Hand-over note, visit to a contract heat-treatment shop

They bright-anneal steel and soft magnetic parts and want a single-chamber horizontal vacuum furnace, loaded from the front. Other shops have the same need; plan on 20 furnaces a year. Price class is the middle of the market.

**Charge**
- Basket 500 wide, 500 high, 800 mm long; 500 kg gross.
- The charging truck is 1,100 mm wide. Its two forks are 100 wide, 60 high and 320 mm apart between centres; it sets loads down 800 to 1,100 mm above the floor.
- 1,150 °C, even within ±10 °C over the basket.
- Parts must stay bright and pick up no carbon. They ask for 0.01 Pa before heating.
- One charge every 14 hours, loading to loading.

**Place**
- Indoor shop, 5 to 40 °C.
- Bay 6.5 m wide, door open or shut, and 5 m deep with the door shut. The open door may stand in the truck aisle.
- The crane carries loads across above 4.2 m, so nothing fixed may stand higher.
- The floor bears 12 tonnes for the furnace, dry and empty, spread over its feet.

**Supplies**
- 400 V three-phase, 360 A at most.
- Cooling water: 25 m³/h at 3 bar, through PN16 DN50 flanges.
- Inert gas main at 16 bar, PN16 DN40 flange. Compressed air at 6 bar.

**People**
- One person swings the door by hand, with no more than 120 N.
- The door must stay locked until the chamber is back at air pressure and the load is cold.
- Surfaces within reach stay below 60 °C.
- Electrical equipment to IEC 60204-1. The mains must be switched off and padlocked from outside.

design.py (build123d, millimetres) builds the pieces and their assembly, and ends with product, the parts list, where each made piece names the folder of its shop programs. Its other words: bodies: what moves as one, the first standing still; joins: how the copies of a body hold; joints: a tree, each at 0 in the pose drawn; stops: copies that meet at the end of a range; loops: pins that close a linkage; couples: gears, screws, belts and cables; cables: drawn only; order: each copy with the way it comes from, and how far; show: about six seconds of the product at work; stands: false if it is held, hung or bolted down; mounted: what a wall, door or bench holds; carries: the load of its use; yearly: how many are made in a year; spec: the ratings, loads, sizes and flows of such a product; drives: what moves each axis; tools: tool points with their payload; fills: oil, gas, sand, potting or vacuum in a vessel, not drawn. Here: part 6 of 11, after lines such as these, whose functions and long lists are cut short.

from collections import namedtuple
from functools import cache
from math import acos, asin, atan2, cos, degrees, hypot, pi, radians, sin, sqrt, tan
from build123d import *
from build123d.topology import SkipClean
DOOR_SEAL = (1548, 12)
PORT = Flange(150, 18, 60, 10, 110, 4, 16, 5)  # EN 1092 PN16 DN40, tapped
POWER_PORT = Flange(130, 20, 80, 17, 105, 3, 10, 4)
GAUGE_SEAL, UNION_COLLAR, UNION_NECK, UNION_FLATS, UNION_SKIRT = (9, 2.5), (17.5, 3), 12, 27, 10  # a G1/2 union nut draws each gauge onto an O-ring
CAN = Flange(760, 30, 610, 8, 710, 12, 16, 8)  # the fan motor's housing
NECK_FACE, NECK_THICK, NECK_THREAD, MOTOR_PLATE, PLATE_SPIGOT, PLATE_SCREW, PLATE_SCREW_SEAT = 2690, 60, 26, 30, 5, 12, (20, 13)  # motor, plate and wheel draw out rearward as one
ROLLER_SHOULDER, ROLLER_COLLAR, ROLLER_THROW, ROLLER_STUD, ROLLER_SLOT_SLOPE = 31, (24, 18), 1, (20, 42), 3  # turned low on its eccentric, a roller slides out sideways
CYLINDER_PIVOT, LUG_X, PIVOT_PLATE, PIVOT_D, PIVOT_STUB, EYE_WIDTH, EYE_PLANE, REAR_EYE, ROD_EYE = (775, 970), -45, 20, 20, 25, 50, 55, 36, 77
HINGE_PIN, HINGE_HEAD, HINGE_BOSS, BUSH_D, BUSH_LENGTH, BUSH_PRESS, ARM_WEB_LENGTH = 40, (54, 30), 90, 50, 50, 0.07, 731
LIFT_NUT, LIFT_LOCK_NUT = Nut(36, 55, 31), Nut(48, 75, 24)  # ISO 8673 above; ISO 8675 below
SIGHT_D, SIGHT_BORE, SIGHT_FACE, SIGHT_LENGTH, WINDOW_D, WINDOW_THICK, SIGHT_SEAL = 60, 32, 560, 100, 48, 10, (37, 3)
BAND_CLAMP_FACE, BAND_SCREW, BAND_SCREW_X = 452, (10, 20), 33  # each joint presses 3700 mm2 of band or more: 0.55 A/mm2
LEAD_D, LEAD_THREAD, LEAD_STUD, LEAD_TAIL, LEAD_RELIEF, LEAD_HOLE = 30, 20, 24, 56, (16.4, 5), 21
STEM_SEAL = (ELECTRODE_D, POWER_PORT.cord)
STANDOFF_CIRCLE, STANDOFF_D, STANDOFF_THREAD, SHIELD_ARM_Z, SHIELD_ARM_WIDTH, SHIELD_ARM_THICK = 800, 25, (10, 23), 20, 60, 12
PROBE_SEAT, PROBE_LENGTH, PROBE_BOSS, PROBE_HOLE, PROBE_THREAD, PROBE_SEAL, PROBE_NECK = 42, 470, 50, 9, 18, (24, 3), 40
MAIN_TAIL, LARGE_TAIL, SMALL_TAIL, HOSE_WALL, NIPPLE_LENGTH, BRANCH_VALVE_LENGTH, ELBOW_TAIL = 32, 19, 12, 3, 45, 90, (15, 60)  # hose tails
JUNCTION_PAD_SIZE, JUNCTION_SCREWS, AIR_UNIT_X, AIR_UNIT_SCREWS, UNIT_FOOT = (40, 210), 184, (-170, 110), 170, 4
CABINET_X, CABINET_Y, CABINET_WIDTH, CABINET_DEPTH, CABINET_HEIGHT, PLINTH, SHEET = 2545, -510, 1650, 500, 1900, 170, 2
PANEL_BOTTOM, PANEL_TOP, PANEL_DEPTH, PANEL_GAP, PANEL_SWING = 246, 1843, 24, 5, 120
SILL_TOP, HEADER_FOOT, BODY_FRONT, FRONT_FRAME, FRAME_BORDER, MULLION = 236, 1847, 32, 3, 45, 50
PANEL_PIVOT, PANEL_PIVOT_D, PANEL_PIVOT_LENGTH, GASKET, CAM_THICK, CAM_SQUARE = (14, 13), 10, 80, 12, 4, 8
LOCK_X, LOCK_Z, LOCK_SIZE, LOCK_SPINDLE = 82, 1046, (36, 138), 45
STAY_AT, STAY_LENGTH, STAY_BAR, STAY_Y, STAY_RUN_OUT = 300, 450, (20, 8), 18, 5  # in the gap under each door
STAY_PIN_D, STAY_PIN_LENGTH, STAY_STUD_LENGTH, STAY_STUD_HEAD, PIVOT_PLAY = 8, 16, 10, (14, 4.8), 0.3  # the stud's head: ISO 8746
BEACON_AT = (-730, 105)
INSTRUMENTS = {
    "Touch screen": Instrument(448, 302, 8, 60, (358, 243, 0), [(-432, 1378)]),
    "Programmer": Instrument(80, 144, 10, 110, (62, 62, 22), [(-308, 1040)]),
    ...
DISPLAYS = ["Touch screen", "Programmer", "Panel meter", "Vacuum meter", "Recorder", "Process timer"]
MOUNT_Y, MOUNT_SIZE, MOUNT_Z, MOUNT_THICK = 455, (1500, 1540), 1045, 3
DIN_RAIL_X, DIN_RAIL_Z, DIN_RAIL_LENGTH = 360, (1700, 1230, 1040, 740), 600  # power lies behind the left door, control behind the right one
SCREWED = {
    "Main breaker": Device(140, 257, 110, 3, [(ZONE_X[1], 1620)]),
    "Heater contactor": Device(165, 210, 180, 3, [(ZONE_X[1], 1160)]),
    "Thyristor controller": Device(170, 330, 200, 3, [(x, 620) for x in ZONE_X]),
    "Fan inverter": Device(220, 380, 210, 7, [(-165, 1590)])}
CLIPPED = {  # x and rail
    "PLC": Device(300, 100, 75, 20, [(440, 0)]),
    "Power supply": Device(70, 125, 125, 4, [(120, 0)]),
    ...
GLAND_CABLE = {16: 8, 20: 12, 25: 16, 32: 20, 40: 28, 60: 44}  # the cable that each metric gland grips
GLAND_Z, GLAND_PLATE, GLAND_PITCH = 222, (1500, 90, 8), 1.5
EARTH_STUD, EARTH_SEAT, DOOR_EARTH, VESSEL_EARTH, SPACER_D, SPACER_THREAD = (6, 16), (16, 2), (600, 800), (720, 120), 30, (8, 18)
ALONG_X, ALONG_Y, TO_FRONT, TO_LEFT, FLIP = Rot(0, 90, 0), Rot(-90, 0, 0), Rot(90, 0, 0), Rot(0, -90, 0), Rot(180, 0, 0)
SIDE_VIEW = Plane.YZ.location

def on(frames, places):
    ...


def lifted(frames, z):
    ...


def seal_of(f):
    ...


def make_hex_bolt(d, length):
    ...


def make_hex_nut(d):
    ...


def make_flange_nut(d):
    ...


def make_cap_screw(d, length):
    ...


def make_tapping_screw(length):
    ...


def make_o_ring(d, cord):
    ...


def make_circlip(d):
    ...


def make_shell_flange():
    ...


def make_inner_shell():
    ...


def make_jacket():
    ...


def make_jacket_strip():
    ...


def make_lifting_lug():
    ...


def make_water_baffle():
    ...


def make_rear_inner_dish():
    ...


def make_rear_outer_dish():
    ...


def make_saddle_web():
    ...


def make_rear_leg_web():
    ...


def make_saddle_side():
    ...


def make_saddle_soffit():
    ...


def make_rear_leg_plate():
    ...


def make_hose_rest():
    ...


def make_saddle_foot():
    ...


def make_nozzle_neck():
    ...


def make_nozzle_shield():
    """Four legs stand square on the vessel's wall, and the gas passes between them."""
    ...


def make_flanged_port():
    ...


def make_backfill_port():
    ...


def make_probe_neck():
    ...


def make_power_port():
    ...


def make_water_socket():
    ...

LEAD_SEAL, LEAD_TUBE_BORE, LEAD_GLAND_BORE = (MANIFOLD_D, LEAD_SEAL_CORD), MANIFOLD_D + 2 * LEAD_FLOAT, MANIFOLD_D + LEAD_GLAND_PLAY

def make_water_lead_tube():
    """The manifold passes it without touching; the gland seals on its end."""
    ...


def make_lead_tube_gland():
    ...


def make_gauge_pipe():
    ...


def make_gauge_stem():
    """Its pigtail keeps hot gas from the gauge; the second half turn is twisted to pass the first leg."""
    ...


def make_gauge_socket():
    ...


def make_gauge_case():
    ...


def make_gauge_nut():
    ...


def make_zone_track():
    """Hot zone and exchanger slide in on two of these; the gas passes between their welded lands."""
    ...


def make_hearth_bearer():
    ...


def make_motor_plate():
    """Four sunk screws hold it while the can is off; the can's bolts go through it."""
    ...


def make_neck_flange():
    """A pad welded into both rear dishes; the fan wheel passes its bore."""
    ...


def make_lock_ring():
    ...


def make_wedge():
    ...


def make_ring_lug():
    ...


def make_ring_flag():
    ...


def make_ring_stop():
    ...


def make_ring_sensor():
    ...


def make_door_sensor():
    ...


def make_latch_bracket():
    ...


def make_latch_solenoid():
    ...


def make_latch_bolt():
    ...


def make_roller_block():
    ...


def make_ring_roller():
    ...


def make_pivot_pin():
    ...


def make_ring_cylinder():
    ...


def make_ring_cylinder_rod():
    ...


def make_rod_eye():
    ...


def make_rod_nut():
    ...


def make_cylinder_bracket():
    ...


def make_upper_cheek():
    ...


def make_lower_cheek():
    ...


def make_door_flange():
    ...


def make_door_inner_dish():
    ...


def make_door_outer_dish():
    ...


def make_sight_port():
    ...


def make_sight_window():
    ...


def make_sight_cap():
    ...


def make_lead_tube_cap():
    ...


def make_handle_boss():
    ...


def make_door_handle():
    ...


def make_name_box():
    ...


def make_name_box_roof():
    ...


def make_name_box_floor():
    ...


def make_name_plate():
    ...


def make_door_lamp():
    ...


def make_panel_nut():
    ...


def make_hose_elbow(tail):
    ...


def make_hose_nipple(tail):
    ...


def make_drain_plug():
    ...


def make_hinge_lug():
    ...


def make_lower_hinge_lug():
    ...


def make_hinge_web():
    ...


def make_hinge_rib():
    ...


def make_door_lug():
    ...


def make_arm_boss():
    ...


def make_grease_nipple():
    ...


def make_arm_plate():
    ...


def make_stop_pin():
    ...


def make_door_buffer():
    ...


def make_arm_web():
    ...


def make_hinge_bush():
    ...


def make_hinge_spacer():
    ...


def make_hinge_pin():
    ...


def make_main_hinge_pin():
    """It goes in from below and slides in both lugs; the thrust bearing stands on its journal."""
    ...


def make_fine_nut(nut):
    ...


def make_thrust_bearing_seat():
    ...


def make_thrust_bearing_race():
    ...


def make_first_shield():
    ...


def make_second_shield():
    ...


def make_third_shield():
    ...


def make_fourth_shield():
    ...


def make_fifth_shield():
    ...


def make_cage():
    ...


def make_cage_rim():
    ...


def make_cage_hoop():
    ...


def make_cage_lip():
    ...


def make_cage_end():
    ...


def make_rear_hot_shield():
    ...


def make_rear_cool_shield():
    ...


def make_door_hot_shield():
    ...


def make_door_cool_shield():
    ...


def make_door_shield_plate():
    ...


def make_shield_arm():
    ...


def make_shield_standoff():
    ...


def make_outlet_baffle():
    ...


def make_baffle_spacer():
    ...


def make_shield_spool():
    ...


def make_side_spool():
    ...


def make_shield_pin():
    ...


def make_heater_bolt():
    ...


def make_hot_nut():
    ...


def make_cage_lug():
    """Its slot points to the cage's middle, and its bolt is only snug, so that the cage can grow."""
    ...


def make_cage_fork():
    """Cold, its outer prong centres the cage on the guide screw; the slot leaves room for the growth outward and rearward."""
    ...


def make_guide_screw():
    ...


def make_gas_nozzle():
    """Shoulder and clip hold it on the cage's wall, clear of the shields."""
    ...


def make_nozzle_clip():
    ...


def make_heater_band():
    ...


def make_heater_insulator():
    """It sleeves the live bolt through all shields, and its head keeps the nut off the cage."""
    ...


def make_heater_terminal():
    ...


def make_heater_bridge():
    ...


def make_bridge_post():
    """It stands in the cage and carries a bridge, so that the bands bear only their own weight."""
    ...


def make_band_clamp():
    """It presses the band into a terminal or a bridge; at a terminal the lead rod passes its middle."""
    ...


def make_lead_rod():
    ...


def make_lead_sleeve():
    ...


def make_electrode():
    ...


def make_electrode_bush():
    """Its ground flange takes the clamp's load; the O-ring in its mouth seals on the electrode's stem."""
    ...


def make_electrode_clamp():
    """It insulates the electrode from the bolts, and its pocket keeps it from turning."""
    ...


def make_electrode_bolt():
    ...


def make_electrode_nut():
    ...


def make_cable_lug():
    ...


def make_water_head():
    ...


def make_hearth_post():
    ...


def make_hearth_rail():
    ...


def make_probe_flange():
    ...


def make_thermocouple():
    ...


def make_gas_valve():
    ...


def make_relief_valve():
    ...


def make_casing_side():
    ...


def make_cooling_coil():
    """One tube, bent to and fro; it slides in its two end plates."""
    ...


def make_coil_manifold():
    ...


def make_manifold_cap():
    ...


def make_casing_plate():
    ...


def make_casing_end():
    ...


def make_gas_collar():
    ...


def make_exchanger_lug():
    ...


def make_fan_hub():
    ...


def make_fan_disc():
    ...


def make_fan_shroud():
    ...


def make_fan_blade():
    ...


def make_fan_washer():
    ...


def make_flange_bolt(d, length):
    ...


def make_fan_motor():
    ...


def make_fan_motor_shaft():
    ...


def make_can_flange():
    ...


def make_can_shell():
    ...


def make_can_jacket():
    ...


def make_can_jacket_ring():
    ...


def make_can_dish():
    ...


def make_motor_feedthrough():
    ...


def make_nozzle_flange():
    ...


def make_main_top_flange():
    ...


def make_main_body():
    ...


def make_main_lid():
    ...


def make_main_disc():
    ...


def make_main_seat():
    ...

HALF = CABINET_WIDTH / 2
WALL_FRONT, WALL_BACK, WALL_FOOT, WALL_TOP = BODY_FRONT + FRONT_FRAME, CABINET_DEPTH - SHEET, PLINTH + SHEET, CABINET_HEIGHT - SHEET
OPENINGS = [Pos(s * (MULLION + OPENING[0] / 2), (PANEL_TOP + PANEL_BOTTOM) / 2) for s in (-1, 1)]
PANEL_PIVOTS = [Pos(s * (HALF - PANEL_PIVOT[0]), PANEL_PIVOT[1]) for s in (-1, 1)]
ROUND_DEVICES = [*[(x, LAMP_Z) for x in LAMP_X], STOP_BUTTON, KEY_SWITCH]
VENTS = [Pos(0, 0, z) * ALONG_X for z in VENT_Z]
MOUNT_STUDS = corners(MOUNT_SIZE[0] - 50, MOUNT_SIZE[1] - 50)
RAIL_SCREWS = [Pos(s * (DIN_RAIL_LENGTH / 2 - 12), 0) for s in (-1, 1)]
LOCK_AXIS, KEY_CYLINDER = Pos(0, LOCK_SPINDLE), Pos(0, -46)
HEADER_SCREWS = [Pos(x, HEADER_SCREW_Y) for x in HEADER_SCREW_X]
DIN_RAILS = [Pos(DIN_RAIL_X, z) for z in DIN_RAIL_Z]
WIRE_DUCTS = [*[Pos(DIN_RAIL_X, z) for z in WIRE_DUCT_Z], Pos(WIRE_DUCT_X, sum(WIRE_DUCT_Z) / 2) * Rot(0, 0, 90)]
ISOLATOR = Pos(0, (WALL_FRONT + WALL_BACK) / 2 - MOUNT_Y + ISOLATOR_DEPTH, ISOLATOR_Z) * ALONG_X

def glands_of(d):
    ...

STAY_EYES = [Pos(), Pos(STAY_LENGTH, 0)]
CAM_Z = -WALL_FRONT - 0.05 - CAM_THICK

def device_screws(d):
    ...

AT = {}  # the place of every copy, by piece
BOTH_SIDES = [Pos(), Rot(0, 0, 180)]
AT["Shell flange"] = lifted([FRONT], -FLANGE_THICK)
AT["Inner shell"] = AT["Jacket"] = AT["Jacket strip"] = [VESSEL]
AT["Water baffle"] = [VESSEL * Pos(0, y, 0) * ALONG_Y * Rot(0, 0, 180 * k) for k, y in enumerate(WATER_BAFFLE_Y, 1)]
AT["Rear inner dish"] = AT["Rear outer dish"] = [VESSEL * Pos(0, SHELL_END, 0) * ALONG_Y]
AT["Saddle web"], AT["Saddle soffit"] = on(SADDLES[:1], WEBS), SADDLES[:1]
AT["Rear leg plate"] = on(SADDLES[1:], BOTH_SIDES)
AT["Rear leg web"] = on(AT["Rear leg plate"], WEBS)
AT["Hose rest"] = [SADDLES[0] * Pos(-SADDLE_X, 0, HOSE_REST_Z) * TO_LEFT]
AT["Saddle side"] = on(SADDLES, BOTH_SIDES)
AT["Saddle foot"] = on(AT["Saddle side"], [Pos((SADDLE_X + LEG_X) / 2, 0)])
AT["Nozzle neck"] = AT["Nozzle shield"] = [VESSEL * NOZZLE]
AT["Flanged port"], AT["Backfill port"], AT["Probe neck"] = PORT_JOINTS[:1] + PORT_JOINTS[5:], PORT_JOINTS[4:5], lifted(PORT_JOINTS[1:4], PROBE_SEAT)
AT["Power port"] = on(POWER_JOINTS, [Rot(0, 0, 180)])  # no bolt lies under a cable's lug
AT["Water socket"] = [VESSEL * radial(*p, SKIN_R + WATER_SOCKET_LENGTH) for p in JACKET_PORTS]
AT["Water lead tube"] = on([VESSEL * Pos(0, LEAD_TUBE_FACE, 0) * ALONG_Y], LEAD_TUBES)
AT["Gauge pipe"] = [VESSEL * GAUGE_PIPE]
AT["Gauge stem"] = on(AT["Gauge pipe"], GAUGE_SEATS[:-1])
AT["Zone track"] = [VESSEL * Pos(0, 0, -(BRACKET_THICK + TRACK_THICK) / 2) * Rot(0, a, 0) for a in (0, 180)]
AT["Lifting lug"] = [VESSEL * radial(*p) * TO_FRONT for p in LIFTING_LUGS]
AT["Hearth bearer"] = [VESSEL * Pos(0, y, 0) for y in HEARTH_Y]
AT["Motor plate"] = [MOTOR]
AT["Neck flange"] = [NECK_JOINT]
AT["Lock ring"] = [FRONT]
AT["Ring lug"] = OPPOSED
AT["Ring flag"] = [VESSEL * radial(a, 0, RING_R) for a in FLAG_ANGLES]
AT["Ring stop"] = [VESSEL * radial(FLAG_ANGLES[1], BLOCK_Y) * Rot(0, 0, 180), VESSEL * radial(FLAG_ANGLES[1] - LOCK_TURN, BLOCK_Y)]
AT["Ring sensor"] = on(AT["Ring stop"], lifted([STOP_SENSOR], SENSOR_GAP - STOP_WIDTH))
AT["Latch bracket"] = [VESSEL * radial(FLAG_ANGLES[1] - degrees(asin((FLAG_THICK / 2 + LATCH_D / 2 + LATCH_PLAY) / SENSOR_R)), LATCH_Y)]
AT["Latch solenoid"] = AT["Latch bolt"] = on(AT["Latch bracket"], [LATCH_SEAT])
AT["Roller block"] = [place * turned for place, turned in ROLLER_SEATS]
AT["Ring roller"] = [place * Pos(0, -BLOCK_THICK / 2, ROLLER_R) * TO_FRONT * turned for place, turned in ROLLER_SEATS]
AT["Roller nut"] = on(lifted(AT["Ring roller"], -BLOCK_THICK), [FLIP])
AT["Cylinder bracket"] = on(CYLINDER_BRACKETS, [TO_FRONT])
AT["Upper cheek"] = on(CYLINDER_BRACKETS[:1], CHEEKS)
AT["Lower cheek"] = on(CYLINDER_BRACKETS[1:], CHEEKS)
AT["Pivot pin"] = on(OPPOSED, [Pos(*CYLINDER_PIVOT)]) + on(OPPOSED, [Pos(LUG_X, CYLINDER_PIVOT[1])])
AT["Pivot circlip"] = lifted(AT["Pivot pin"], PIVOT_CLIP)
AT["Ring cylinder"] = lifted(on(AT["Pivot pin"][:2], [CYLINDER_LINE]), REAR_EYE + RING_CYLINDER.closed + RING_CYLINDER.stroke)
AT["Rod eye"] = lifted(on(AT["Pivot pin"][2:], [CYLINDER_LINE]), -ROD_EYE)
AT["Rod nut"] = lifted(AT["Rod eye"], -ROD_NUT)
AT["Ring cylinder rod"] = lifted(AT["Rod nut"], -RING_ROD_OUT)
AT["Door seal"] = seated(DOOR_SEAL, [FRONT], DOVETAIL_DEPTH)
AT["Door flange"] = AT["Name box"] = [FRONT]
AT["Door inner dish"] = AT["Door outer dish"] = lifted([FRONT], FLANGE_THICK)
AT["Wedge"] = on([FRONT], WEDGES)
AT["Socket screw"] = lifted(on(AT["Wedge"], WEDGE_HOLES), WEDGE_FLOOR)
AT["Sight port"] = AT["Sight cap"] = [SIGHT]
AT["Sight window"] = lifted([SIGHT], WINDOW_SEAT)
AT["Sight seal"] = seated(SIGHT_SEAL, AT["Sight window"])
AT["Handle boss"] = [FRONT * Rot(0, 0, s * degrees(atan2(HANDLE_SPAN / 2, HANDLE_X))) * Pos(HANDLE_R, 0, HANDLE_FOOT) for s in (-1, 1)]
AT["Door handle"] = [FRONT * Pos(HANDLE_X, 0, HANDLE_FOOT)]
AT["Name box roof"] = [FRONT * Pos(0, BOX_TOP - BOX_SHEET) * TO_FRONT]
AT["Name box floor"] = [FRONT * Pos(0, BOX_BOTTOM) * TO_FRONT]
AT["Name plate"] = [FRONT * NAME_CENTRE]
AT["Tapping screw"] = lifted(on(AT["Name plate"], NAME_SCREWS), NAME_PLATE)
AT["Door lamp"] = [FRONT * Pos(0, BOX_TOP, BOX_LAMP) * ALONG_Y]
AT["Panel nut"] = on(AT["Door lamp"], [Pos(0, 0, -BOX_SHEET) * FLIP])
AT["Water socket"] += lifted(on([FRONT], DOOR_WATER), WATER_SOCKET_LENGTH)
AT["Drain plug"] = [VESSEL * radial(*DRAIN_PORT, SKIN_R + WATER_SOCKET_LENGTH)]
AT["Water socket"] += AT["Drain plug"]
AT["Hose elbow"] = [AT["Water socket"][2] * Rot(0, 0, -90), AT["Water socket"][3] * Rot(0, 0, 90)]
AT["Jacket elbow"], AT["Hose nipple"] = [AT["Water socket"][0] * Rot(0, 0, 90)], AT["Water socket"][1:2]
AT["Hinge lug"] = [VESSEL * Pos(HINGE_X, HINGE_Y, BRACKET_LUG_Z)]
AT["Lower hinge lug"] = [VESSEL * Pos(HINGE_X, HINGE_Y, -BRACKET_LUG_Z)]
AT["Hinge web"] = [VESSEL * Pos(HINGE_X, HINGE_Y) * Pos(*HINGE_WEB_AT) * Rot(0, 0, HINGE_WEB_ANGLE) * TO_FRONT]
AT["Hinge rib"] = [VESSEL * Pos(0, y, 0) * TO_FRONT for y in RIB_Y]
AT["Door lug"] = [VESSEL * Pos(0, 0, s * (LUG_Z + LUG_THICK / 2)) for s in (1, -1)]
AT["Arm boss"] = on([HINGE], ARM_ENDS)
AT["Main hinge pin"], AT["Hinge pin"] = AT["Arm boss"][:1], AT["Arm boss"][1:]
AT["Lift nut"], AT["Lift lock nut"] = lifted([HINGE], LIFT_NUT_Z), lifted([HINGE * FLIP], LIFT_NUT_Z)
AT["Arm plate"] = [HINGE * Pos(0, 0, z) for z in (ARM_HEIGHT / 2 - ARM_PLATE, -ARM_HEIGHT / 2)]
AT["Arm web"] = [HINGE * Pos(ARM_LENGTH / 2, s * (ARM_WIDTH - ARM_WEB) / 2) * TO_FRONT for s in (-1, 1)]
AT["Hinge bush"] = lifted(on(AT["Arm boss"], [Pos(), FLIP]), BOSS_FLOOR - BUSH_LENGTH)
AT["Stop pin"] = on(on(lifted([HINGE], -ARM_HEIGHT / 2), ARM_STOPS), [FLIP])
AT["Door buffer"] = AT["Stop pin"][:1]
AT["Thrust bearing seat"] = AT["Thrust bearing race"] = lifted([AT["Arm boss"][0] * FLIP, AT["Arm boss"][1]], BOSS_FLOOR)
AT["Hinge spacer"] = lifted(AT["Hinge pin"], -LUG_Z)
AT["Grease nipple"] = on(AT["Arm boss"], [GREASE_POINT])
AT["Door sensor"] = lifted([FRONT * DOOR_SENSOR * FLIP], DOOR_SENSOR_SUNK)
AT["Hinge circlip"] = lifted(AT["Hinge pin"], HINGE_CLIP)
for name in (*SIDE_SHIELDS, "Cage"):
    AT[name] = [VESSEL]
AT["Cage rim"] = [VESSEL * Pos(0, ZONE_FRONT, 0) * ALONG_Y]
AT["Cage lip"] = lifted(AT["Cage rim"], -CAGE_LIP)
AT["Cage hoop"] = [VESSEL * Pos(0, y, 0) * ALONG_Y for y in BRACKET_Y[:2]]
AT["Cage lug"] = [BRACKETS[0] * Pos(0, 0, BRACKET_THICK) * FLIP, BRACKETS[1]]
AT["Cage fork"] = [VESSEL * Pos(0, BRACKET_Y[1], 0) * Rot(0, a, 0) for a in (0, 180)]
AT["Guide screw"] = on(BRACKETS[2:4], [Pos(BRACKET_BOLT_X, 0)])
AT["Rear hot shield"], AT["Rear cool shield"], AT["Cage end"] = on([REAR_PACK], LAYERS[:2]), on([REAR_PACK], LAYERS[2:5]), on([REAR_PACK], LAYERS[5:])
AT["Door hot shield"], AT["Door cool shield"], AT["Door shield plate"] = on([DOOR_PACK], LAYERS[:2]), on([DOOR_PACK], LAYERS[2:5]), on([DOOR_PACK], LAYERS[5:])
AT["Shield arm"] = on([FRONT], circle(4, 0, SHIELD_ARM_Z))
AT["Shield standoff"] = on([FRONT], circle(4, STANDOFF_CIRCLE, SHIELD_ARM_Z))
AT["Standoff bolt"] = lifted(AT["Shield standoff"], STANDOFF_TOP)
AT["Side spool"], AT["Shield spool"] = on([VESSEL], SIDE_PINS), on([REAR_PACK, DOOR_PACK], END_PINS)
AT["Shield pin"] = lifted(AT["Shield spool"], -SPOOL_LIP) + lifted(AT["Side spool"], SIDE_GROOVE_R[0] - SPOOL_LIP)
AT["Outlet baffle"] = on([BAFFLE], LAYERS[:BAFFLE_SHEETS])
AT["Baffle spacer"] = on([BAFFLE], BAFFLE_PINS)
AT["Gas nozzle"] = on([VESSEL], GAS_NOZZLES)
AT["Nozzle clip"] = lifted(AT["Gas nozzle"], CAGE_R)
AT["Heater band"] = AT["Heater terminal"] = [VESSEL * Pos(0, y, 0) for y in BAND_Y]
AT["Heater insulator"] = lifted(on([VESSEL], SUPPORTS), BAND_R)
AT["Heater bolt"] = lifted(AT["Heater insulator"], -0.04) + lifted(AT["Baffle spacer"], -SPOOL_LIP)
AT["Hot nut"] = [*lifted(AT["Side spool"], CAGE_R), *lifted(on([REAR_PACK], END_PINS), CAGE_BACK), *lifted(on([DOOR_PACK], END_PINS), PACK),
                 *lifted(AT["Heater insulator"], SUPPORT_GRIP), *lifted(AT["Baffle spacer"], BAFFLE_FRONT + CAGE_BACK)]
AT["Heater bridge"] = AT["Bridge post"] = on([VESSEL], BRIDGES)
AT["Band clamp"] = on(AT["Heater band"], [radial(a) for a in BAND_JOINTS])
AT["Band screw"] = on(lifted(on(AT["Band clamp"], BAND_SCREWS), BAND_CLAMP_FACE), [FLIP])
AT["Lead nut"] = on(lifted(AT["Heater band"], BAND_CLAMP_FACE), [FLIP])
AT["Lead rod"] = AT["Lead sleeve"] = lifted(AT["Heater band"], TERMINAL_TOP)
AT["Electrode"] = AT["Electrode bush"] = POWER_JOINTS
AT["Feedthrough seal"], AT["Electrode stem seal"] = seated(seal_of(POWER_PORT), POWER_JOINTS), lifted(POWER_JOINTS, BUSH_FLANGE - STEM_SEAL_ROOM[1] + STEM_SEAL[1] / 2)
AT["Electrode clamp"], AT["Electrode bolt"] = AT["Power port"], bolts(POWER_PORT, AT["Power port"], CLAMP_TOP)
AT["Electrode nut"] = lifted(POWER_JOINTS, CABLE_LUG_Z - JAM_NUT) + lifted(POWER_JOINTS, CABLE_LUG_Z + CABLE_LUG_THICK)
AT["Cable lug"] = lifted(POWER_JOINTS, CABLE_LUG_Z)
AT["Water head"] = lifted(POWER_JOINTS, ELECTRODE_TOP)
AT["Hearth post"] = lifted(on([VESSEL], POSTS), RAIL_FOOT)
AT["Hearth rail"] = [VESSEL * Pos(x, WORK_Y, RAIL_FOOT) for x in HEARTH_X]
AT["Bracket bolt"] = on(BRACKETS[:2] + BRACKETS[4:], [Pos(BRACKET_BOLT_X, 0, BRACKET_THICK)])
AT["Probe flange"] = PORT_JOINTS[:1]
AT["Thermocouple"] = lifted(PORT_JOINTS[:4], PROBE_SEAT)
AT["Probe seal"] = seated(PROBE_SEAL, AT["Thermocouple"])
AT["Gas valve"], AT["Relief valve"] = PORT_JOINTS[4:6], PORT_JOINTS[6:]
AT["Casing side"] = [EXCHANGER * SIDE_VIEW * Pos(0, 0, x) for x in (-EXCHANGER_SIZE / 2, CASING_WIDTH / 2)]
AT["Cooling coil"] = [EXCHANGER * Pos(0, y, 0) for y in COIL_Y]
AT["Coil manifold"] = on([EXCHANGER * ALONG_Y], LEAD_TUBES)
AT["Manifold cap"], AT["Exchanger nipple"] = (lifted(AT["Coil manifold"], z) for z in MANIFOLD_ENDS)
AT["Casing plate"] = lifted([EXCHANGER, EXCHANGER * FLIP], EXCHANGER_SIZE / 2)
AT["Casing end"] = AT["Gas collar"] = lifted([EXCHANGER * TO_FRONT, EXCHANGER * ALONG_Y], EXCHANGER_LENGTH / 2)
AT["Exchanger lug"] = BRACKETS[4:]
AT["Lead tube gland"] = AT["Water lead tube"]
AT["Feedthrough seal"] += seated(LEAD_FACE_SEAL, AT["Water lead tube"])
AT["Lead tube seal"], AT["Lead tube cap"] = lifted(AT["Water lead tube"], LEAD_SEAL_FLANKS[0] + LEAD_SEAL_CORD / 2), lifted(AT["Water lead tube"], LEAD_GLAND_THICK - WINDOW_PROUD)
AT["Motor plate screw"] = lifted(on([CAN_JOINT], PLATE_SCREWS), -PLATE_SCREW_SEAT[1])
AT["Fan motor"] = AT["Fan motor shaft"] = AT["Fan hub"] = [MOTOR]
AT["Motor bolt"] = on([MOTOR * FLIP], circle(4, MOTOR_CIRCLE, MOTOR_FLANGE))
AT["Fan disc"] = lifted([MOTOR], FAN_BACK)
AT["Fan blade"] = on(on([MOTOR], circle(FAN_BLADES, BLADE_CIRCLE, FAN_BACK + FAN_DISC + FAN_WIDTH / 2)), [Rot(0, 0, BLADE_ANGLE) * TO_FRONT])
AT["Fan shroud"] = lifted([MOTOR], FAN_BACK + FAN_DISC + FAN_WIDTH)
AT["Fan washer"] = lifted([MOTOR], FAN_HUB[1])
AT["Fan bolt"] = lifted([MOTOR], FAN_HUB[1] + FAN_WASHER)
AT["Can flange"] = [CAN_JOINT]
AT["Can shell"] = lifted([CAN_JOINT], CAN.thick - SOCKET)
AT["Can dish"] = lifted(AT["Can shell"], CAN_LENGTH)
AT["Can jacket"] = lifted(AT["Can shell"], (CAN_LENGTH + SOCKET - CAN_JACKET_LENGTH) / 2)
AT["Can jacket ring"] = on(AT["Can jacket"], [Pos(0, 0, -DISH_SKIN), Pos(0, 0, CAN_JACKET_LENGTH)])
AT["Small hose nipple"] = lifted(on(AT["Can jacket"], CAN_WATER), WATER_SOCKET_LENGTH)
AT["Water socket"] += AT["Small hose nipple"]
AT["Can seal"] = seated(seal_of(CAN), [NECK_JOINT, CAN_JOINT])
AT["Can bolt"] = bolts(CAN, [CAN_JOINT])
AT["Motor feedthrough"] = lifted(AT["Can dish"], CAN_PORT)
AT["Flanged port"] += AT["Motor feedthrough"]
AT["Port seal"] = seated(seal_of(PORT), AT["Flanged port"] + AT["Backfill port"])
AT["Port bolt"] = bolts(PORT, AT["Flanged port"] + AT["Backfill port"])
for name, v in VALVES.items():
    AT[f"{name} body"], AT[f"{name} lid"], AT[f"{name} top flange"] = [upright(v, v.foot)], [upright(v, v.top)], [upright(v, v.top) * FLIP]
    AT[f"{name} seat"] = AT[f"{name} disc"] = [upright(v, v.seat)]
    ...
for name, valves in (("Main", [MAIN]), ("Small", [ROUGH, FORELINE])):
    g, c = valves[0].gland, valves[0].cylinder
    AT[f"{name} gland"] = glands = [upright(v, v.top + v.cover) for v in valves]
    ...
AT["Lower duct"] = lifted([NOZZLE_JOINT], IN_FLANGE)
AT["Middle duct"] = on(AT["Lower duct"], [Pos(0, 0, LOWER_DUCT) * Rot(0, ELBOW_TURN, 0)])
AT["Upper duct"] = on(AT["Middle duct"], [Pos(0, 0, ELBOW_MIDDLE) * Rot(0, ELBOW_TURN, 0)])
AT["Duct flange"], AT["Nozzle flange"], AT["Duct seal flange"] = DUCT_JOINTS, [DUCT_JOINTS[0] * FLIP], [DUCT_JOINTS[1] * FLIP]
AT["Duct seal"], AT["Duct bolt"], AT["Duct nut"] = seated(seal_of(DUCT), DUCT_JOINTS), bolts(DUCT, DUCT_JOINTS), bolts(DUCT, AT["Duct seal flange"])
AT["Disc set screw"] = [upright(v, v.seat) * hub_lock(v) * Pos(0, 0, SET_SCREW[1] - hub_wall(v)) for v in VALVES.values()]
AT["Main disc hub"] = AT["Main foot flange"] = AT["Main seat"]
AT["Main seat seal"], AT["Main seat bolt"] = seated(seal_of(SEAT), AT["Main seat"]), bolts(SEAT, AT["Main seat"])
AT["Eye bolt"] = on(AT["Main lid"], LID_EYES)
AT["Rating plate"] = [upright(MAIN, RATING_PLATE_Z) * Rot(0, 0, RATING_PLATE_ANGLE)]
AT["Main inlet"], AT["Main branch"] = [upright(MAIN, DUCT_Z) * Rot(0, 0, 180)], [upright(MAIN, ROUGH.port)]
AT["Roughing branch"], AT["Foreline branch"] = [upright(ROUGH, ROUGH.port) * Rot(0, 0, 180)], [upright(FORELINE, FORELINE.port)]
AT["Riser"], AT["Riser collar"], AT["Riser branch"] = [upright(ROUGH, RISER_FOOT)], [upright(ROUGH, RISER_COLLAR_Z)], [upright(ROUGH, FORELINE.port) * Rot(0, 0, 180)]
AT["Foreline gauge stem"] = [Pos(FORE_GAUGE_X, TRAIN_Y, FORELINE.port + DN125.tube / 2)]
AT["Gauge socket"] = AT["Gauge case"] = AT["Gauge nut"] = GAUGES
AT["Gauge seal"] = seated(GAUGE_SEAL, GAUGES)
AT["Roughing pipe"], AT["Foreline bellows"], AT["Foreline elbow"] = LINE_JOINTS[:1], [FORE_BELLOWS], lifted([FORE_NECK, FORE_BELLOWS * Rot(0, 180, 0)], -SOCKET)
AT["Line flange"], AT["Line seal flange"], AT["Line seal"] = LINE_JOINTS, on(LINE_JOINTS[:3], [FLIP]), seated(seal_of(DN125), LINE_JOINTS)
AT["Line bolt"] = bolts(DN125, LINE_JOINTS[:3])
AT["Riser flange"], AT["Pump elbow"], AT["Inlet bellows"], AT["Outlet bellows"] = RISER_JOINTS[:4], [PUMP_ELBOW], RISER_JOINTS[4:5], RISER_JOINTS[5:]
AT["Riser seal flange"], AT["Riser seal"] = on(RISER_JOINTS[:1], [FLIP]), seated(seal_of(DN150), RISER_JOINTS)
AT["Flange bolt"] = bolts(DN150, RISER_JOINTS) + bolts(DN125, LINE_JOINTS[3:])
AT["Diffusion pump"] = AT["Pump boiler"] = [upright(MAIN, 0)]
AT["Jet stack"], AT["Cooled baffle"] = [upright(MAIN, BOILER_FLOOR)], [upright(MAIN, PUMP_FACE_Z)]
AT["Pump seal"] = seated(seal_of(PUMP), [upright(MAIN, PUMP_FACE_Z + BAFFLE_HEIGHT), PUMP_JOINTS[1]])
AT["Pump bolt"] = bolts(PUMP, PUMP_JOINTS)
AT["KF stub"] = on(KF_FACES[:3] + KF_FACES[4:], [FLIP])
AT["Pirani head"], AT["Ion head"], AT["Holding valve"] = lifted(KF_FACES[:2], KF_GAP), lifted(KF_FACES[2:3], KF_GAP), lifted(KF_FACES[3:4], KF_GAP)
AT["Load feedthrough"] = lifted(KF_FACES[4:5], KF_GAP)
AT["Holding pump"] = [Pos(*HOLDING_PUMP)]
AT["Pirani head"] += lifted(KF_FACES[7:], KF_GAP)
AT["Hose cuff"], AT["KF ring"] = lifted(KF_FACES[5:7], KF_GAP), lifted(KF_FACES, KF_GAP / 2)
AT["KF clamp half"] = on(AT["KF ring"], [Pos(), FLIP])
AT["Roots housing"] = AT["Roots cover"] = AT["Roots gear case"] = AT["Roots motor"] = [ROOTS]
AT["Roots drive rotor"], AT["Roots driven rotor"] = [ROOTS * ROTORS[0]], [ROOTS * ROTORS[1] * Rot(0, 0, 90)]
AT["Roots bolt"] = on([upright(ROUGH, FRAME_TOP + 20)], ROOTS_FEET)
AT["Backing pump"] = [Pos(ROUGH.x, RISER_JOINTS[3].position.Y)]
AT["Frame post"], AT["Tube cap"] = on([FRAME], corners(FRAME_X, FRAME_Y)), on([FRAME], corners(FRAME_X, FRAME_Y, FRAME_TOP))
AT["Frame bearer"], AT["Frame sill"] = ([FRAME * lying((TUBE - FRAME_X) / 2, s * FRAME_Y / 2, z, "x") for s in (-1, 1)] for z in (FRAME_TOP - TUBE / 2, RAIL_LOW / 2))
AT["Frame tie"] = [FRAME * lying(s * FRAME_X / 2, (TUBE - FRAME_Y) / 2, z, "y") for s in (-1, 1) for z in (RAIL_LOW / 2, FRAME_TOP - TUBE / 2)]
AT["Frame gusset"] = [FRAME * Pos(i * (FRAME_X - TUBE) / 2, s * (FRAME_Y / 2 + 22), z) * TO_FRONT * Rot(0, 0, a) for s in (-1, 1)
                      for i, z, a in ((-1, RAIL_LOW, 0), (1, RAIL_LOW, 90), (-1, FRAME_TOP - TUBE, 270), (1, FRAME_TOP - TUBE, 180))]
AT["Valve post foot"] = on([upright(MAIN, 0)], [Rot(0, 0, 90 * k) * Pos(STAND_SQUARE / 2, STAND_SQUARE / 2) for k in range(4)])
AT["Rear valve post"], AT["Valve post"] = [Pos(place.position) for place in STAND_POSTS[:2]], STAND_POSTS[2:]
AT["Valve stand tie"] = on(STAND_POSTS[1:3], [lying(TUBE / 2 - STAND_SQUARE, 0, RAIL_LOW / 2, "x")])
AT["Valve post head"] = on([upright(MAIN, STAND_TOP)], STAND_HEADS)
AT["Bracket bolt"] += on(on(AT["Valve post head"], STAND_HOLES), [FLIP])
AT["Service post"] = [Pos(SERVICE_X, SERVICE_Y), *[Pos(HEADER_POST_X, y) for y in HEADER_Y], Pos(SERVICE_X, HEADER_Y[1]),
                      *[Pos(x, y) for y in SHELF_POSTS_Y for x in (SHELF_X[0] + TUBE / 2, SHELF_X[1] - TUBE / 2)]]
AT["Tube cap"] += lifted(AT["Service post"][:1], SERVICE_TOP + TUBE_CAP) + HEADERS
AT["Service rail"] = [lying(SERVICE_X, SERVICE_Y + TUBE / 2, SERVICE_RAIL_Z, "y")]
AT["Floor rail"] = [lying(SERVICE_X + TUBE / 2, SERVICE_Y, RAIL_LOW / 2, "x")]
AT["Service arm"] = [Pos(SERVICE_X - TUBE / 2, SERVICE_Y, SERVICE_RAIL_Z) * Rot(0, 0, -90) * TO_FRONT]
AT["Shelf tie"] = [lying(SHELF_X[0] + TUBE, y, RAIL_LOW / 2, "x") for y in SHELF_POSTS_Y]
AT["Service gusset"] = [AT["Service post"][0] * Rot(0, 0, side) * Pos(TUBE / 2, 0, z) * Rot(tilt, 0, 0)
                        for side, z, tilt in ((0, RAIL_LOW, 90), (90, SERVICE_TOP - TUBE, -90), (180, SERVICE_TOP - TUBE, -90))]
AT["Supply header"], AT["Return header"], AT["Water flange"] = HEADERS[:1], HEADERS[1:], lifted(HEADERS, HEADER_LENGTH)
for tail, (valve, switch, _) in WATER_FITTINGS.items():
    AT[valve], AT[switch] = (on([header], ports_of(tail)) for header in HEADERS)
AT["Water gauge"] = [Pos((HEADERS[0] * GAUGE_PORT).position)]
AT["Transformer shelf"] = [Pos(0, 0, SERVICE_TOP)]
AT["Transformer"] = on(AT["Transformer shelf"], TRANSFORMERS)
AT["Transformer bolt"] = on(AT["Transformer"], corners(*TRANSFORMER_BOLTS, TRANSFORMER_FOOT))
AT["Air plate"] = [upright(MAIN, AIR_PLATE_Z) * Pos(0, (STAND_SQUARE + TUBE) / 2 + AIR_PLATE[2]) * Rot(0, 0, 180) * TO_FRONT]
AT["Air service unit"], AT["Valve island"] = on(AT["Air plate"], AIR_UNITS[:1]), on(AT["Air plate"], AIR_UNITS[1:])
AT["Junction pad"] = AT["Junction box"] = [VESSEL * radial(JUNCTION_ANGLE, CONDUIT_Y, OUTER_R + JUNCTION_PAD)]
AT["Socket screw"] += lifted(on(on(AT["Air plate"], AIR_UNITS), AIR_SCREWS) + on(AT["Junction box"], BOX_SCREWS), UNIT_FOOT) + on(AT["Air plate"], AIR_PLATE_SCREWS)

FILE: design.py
# Cabinet
CABINET = Pos(CABINET_X, CABINET_Y)
PANEL_FACE, MOUNT = CABINET * TO_FRONT, CABINET * Pos(0, MOUNT_Y) * TO_FRONT
AT["Plinth channel"] = [CABINET, CABINET * Pos(0, CABINET_DEPTH) * Rot(0, 0, 180)]
AT["Plinth end"] = [CABINET * Pos(s * (HALF - 1.5), CABINET_DEPTH / 2, PLINTH / 2) * SIDE_VIEW for s in (-1, 1)]
AT["Cabinet floor"], AT["Cabinet roof"] = lifted([CABINET], PLINTH), lifted([CABINET], CABINET_HEIGHT)
AT["Right wall"], AT["Left wall"] = ([CABINET * Pos(0, (WALL_FRONT + WALL_BACK) / 2) * side * Pos(HALF, 0)] for side in BOTH_SIDES)
AT["Back wall"], AT["Front frame"] = [CABINET * Pos(0, CABINET_DEPTH) * TO_FRONT], [CABINET * Pos(0, BODY_FRONT) * TO_FRONT]
AT["Cabinet header"] = AT["Cabinet sill"] = [CABINET]
AT["Left door"] = AT["Right door"] = [PANEL_FACE]
AT["Door gasket"] = on(AT["Front frame"], OPENINGS)
AT["Pivot spacer"] = lifted(on([CABINET], PANEL_PIVOTS), SILL_TOP)
AT["Door pivot"] = lifted(on([CABINET], PANEL_PIVOTS), WALL_FOOT) + on(lifted(on([CABINET], PANEL_PIVOTS), CABINET_HEIGHT + SHEET), [FLIP])
AT["Tapping screw"] += lifted(on([CABINET], HEADER_SCREWS), CABINET_HEIGHT + SHEET)
STAY_ANGLE, STAY_RISE = degrees(asin((STAY_Y - PANEL_PIVOT[1]) / STAY_LENGTH)), PANEL_BOTTOM - SILL_TOP - PIVOT_PLAY - STAY_BAR[1]
AT["Door stay"] = [pivot * Pos(s * STAY_AT, 0, STAY_RISE) * Rot(0, 0, 90 - s * (90 - STAY_ANGLE)) for pivot, s in zip(AT["Pivot spacer"], (1, -1))]
AT["Stay stud"] = lifted(AT["Door stay"], STAY_BAR[1] + PIVOT_PLAY + SHEET)
AT["Stay pin"] = on(AT["Door stay"], [STAY_EYES[1] * Pos(0, 0, STAY_BAR[1]) * FLIP])
for name, i in INSTRUMENTS.items():
    AT[name] = [PANEL_FACE * Pos(*p) for p in i.places]
for name in DISPLAYS:
    AT[f"{name} display"] = AT[name]
ROUND_NAMES = ["Red lamp", "Yellow lamp", "Green lamp", "Stop button", "Key switch"]
for name, p in zip(ROUND_NAMES, ROUND_DEVICES):
    AT[name] = [PANEL_FACE * Pos(*p)]
AT["Beacon base"] = AT["Beacon dome"] = [CABINET * Pos(*BEACON_AT, CABINET_HEIGHT)]
AT["Panel nut"] += [AT[name][0] * Pos(0, 0, -SHEET) * FLIP for name in (*ROUND_NAMES, "Beacon base")]
AT["Lock case"] = [PANEL_FACE * Pos(s * LOCK_X, LOCK_Z) for s in (-1, 1)]
AT["Lock handle"] = on(AT["Lock case"], [LOCK_AXIS])
AT["Lock cam"] = [handle * side * Pos(0, 0, CAM_Z) for handle, side in zip(AT["Lock handle"], BOTH_SIDES)]
AT["Cam screw"] = on(AT["Lock cam"], [FLIP])
AT["Mounting plate"] = [MOUNT]
AT["Plate spacer"] = AT["Plate bolt"] = on([MOUNT * Pos(0, MOUNT_Z)], MOUNT_STUDS)
AT["DIN rail"], AT["Wire duct"] = on([MOUNT], DIN_RAILS), on([MOUNT], WIRE_DUCTS)
AT["Rail screw"] = lifted(on(AT["DIN rail"] + AT["Wire duct"], RAIL_SCREWS), 1)
for name, d in SCREWED.items():
    AT[name] = [MOUNT * Pos(*p) for p in d.places]
for name, d in CLIPPED.items():
    AT[name] = [MOUNT * Pos(x, DIN_RAIL_Z[rail]) for x, rail in d.places]
AT["Device screw"] = lifted([place for name, d in SCREWED.items() for place in on(AT[name], device_screws(d))], UNIT_FOOT)
AT["Filter fan"] = on(AT["Left wall"], VENTS)
AT["Isolator plate"] = AT["Isolator handle"] = on(AT["Left wall"], [ISOLATOR])
AT["Gland plate"] = [CABINET * Pos(0, CABINET_DEPTH + GLAND_PLATE[2], GLAND_Z) * ALONG_Y]
for d in GLAND_CABLE:
    AT[f"M{d} cable gland"] = on(AT["Gland plate"], glands_of(d))
AT["Earth stud"] = [*[PANEL_FACE * Pos(s * DOOR_EARTH[0], DOOR_EARTH[1], -SHEET) * FLIP for s in (-1, 1)], AT["Rear leg web"][1] * Pos(*VESSEL_EARTH) * FLIP]
AT["Earth nut"] = lifted(AT["Earth stud"], EARTH_SEAT[1])

if __name__ == "__main__":
    assembly = Compound(children=[
        AT["Shell flange"][0] * make_shell_flange(),  # Shell flange-1
        AT["Inner shell"][0] * make_inner_shell(),  # Inner shell-1
        AT["Jacket"][0] * make_jacket(),  # Jacket-1
        AT["Jacket strip"][0] * make_jacket_strip(),  # Jacket strip-1
        *[place * make_water_baffle() for place in AT["Water baffle"]],  # Water baffle
        AT["Rear inner dish"][0] * make_rear_inner_dish(),  # Rear inner dish-1
        AT["Rear outer dish"][0] * make_rear_outer_dish(),  # Rear outer dish-1
        *[place * make_saddle_web() for place in AT["Saddle web"]],  # Saddle web
        AT["Saddle soffit"][0] * make_saddle_soffit(),  # Saddle soffit-1
        *[place * make_rear_leg_plate() for place in AT["Rear leg plate"]],  # Rear leg plate
        *[place * make_rear_leg_web() for place in AT["Rear leg web"]],  # Rear leg web
        AT["Hose rest"][0] * make_hose_rest(),  # Hose rest-1
        *[place * make_saddle_side() for place in AT["Saddle side"]],  # Saddle side
        *[place * make_saddle_foot() for place in AT["Saddle foot"]],  # Saddle foot
        AT["Nozzle neck"][0] * make_nozzle_neck(),  # Nozzle neck-1
        AT["Nozzle flange"][0] * make_nozzle_flange(),  # Nozzle flange-1
        AT["Nozzle shield"][0] * make_nozzle_shield(),  # Nozzle shield-1
        *[place * make_flanged_port() for place in AT["Flanged port"]],  # Flanged port
        AT["Backfill port"][0] * make_backfill_port(),  # Backfill port-1
        *[place * make_probe_neck() for place in AT["Probe neck"]],  # Probe neck
        *[place * make_power_port() for place in AT["Power port"]],  # Power port
        *[place * make_water_socket() for place in AT["Water socket"]],  # Water socket
        *[place * make_water_lead_tube() for place in AT["Water lead tube"]],  # Water lead tube
        AT["Gauge pipe"][0] * make_gauge_pipe(),  # Gauge pipe-1
        *[place * make_gauge_stem() for place in AT["Gauge stem"]],  # Gauge stem
        *[place * make_gauge_socket() for place in AT["Gauge socket"]],  # Gauge socket
        *[place * make_gauge_case() for place in AT["Gauge case"]],  # Gauge case
        *[place * make_gauge_nut() for place in AT["Gauge nut"]],  # Gauge nut
        *[place * make_o_ring(*GAUGE_SEAL) for place in AT["Gauge seal"]],  # Gauge seal
        *[place * make_zone_track() for place in AT["Zone track"]],  # Zone track
        *[place * make_lifting_lug() for place in AT["Lifting lug"]],  # Lifting lug
        *[place * make_hearth_bearer() for place in AT["Hearth bearer"]],  # Hearth bearer
        AT["Motor plate"][0] * make_motor_plate(),  # Motor plate-1
        *[place * make_cap_screw(PLATE_SCREW, 35) for place in AT["Motor plate screw"]],  # Motor plate screw
        AT["Neck flange"][0] * make_neck_flange(),  # Neck flange-1
        AT["Lock ring"][0] * make_lock_ring(),  # Lock ring-1
        *[place * make_ring_lug() for place in AT["Ring lug"]],  # Ring lug
        *[place * make_ring_flag() for place in AT["Ring flag"]],  # Ring flag
        *[place * make_ring_stop() for place in AT["Ring stop"]],  # Ring stop
        *[place * make_ring_sensor() for place in AT["Ring sensor"]],  # Ring sensor
        AT["Latch bracket"][0] * make_latch_bracket(),  # Latch bracket-1
        AT["Latch solenoid"][0] * make_latch_solenoid(),  # Latch solenoid-1
        AT["Latch bolt"][0] * make_latch_bolt(),  # Latch bolt-1
        *[place * make_roller_block() for place in AT["Roller block"]],  # Roller block
        *[place * make_ring_roller() for place in AT["Ring roller"]],  # Ring roller
        *[place * make_flange_nut(ROLLER_STUD[0]) for place in AT["Roller nut"]],  # Roller nut
        *[place * make_cylinder_bracket() for place in AT["Cylinder bracket"]],  # Cylinder bracket
        *[place * make_upper_cheek() for place in AT["Upper cheek"]],  # Upper cheek
        *[place * make_lower_cheek() for place in AT["Lower cheek"]],  # Lower cheek
        *[place * make_pivot_pin() for place in AT["Pivot pin"]],  # Pivot pin
        *[place * make_circlip(PIVOT_D) for place in AT["Pivot circlip"]],  # Pivot circlip
        *[place * make_ring_cylinder() for place in AT["Ring cylinder"]],  # Ring cylinder
        *[place * make_rod_eye() for place in AT["Rod eye"]],  # Rod eye
        *[place * make_rod_nut() for place in AT["Rod nut"]],  # Rod nut
        *[place * make_ring_cylinder_rod() for place in AT["Ring cylinder rod"]],  # Ring cylinder rod
        AT["Door seal"][0] * make_o_ring(*DOOR_SEAL),  # Door seal-1
        AT["Door flange"][0] * make_door_flange(),  # Door flange-1
        AT["Name box"][0] * make_name_box(),  # Name box-1

        AT["Door inner dish"][0] * make_door_inner_dish(),  # Door inner dish-1
        AT["Door outer dish"][0] * make_door_outer_dish(),  # Door outer dish-1
        *[place * make_wedge() for place in AT["Wedge"]],  # Wedge
        *[place * make_cap_screw(6, 12) for place in AT["Socket screw"]],  # Socket screw
        AT["Sight port"][0] * make_sight_port(),  # Sight port-1
        AT["Sight cap"][0] * make_sight_cap(),  # Sight cap-1
        AT["Sight window"][0] * make_sight_window(),  # Sight window-1
        AT["Sight seal"][0] * make_o_ring(*SIGHT_SEAL),  # Sight seal-1
        *[place * make_handle_boss() for place in AT["Handle boss"]],  # Handle boss
        AT["Door handle"][0] * make_door_handle(),  # Door handle-1
        AT["Name box roof"][0] * make_name_box_roof(),  # Name box roof-1
        AT["Name box floor"][0] * make_name_box_floor(),  # Name box floor-1
        AT["Name plate"][0] * make_name_plate(),  # Name plate-1
        *[place * make_tapping_screw(13) for place in AT["Tapping screw"]],  # Tapping screw
        AT["Door lamp"][0] * make_door_lamp(),  # Door lamp-1
        *[place * make_panel_nut() for place in AT["Panel nut"]],  # Panel nut
        *[place * make_hose_elbow(SMALL_TAIL) for place in AT["Hose elbow"]],  # Hose elbow
        AT["Jacket elbow"][0] * make_hose_elbow(LARGE_TAIL),  # Jacket elbow-1
        AT["Hose nipple"][0] * make_hose_nipple(LARGE_TAIL),  # Hose nipple-1
        AT["Drain plug"][0] * make_drain_plug(),  # Drain plug-1
        AT["Hinge lug"][0] * make_hinge_lug(),  # Hinge lug-1
        AT["Lower hinge lug"][0] * make_lower_hinge_lug(),  # Lower hinge lug-1
        AT["Hinge web"][0] * make_hinge_web(),  # Hinge web-1
        *[place * make_hinge_rib() for place in AT["Hinge rib"]],  # Hinge rib
        *[place * make_door_lug() for place in AT["Door lug"]],  # Door lug
        *[place * make_arm_boss() for place in AT["Arm boss"]],  # Arm boss
        AT["Hinge pin"][0] * make_hinge_pin(),  # Hinge pin-1
        AT["Main hinge pin"][0] * make_main_hinge_pin(),  # Main hinge pin-1
        AT["Lift nut"][0] * make_fine_nut(LIFT_NUT),  # Lift nut-1
        AT["Lift lock nut"][0] * make_fine_nut(LIFT_LOCK_NUT),  # Lift lock nut-1
        *[place * make_arm_plate() for place in AT["Arm plate"]],  # Arm plate
        *[place * make_arm_web() for place in AT["Arm web"]],  # Arm web
        *[place * make_hinge_bush() for place in AT["Hinge bush"]],  # Hinge bush
        *[place * make_stop_pin() for place in AT["Stop pin"]],  # Stop pin
        AT["Door buffer"][0] * make_door_buffer(),  # Door buffer-1
        *[place * make_thrust_bearing_seat() for place in AT["Thrust bearing seat"]],  # Thrust bearing seat
        *[place * make_thrust_bearing_race() for place in AT["Thrust bearing race"]],  # Thrust bearing race
        AT["Hinge spacer"][0] * make_hinge_spacer(),  # Hinge spacer-1
        AT["Hinge circlip"][0] * make_circlip(HINGE_PIN),  # Hinge circlip-1
        *[place * make_grease_nipple() for place in AT["Grease nipple"]],  # Grease nipple
        AT["Door sensor"][0] * make_door_sensor(),  # Door sensor-1
        AT["First shield"][0] * make_first_shield(),  # First shield-1
        AT["Second shield"][0] * make_second_shield(),  # Second shield-1
        AT["Third shield"][0] * make_third_shield(),  # Third shield-1
        AT["Fourth shield"][0] * make_fourth_shield(),  # Fourth shield-1
        AT["Fifth shield"][0] * make_fifth_shield(),  # Fifth shield-1
        AT["Cage"][0] * make_cage(),  # Cage-1
        AT["Cage rim"][0] * make_cage_rim(),  # Cage rim-1
        *[place * make_cage_hoop() for place in AT["Cage hoop"]],  # Cage hoop
        AT["Cage lip"][0] * make_cage_lip(),  # Cage lip-1
        *[place * make_cage_lug() for place in AT["Cage lug"]],  # Cage lug
        *[place * make_cage_fork() for place in AT["Cage fork"]],  # Cage fork
        *[place * make_guide_screw() for place in AT["Guide screw"]],  # Guide screw
        *[place * make_rear_hot_shield() for place in AT["Rear hot shield"]],  # Rear hot shield
        *[place * make_rear_cool_shield() for place in AT["Rear cool shield"]],  # Rear cool shield
        AT["Cage end"][0] * make_cage_end(),  # Cage end-1
        *[place * make_door_hot_shield() for place in AT["Door hot shield"]],  # Door hot shield
        *[place * make_door_cool_shield() for place in AT["Door cool shield"]],  # Door cool shield
        AT["Door shield plate"][0] * make_door_shield_plate(),  # Door shield plate-1
        *[place * make_shield_arm() for place in AT["Shield arm"]],  # Shield arm
        *[place * make_shield_standoff() for place in AT["Shield standoff"]],  # Shield standoff
        *[place * make_flange_bolt(STANDOFF_THREAD[0], 20) for place in AT["Standoff bolt"]],  # Standoff bolt
        *[place * make_shield_spool() for place in AT["Shield spool"]],  # Shield spool
        *[place * make_shield_pin() for place in AT["Shield pin"]],  # Shield pin
        *[place * make_side_spool() for place in AT["Side spool"]],  # Side spool
        *[place * make_outlet_baffle() for place in AT["Outlet baffle"]],  # Outlet baffle
        *[place * make_baffle_spacer() for place in AT["Baffle spacer"]],  # Baffle spacer
        *[place * make_gas_nozzle() for place in AT["Gas nozzle"]],  # Gas nozzle
        *[place * make_nozzle_clip() for place in AT["Nozzle clip"]],  # Nozzle clip
        *[place * make_heater_band() for place in AT["Heater band"]],  # Heater band
        *[place * make_heater_terminal() for place in AT["Heater terminal"]],  # Heater terminal
        *[place * make_heater_insulator() for place in AT["Heater insulator"]],  # Heater insulator
        *[place * make_heater_bolt() for place in AT["Heater bolt"]],  # Heater bolt
        *[place * make_hot_nut() for place in AT["Hot nut"]],  # Hot nut
        *[place * make_heater_bridge() for place in AT["Heater bridge"]],  # Heater bridge
        *[place * make_bridge_post() for place in AT["Bridge post"]],  # Bridge post
        *[place * make_band_clamp() for place in AT["Band clamp"]],  # Band clamp
        *[place * make_hex_bolt(*BAND_SCREW) for place in AT["Band screw"]],  # Band screw
        *[place * make_hex_nut(LEAD_THREAD) for place in AT["Lead nut"]],  # Lead nut
        *[place * make_lead_rod() for place in AT["Lead rod"]],  # Lead rod
        *[place * make_lead_sleeve() for place in AT["Lead sleeve"]],  # Lead sleeve
        *[place * make_electrode() for place in AT["Electrode"]],  # Electrode
        *[place * make_electrode_bush() for place in AT["Electrode bush"]],  # Electrode bush
        *[place * make_electrode_clamp() for place in AT["Electrode clamp"]],  # Electrode clamp
        *[place * make_o_ring(*seal_of(POWER_PORT)) for place in AT["Feedthrough seal"]],  # Feedthrough seal
        *[place * make_o_ring(*STEM_SEAL) for place in AT["Electrode stem seal"]],  # Electrode stem seal
        *[place * make_electrode_bolt() for place in AT["Electrode bolt"]],  # Electrode bolt
        *[place * make_electrode_nut() for place in AT["Electrode nut"]],  # Electrode nut
        *[place * make_cable_lug() for place in AT["Cable lug"]],  # Cable lug
        *[place * make_water_head() for place in AT["Water head"]],  # Water head
        *[place * make_hearth_post() for place in AT["Hearth post"]],  # Hearth post
        *[place * make_hearth_rail() for place in AT["Hearth rail"]],  # Hearth rail
        *[place * make_hex_bolt(12, 30) for place in AT["Bracket bolt"]],  # Bracket bolt
        AT["Probe flange"][0] * make_probe_flange(),  # Probe flange-1
        *[place * make_o_ring(*PROBE_SEAL) for place in AT["Probe seal"]],  # Probe seal
        *[place * make_thermocouple() for place in AT["Thermocouple"]],  # Thermocouple
        *[place * make_gas_valve() for place in AT["Gas valve"]],  # Gas valve
        AT["Relief valve"][0] * make_relief_valve(),  # Relief valve-1
        *[place * make_casing_side() for place in AT["Casing side"]],  # Casing side
        *[place * make_cooling_coil() for place in AT["Cooling coil"]],  # Cooling coil
        *[place * make_coil_manifold() for place in AT["Coil manifold"]],  # Coil manifold
        *[place * make_manifold_cap() for place in AT["Manifold cap"]],  # Manifold cap
        *[place * make_o_ring(*LEAD_SEAL) for place in AT["Lead tube seal"]],  # Lead tube seal
        *[place * make_lead_tube_gland() for place in AT["Lead tube gland"]],  # Lead tube gland
        *[place * make_lead_tube_cap() for place in AT["Lead tube cap"]],  # Lead tube cap
        *[place * make_hose_nipple(MAIN_TAIL) for place in AT["Exchanger nipple"]],  # Exchanger nipple
        *[place * make_casing_plate() for place in AT["Casing plate"]],  # Casing plate
        *[place * make_casing_end() for place in AT["Casing end"]],  # Casing end
        *[place * make_gas_collar() for place in AT["Gas collar"]],  # Gas collar
        *[place * make_exchanger_lug() for place in AT["Exchanger lug"]],  # Exchanger lug
        AT["Fan motor"][0] * make_fan_motor(),  # Fan motor-1
        AT["Fan motor shaft"][0] * make_fan_motor_shaft(),  # Fan motor shaft-1
        AT["Fan hub"][0] * make_fan_hub(),  # Fan hub-1
        *[place * make_hex_bolt(16, 40) for place in AT["Motor bolt"]],  # Motor bolt
        AT["Fan disc"][0] * make_fan_disc(),  # Fan disc-1
        *[place * make_fan_blade() for place in AT["Fan blade"]],  # Fan blade
        AT["Fan shroud"][0] * make_fan_shroud(),  # Fan shroud-1
        AT["Fan washer"][0] * make_fan_washer(),  # Fan washer-1
        AT["Fan bolt"][0] * make_flange_bolt(16, 40),  # Fan bolt-1
        AT["Can flange"][0] * make_can_flange(),  # Can flange-1
        AT["Can shell"][0] * make_can_shell(),  # Can shell-1
        AT["Can dish"][0] * make_can_dish(),  # Can dish-1
        AT["Can jacket"][0] * make_can_jacket(),  # Can jacket-1
        *[place * make_can_jacket_ring() for place in AT["Can jacket ring"]],  # Can jacket ring
        *[place * make_o_ring(*seal_of(CAN)) for place in AT["Can seal"]],  # Can seal
        *[place * make_hex_bolt(16, 80) for place in AT["Can bolt"]],  # Can bolt
        AT["Motor feedthrough"][0] * make_motor_feedthrough(),  # Motor feedthrough-1
        *[place * make_o_ring(*seal_of(PORT)) for place in AT["Port seal"]],  # Port seal
        *[place * make_hex_bolt(16, 35) for place in AT["Port bolt"]],  # Port bolt
        AT["Main body"][0] * make_main_body(),  # Main body-1
        AT["Main lid"][0] * make_main_lid(),  # Main lid-1
        AT["Main top flange"][0] * make_main_top_flange(),  # Main top flange-1
        AT["Main seat"][0] * make_main_seat(),  # Main seat-1
        AT["Main disc"][0] * make_main_disc(),  # Main disc-1
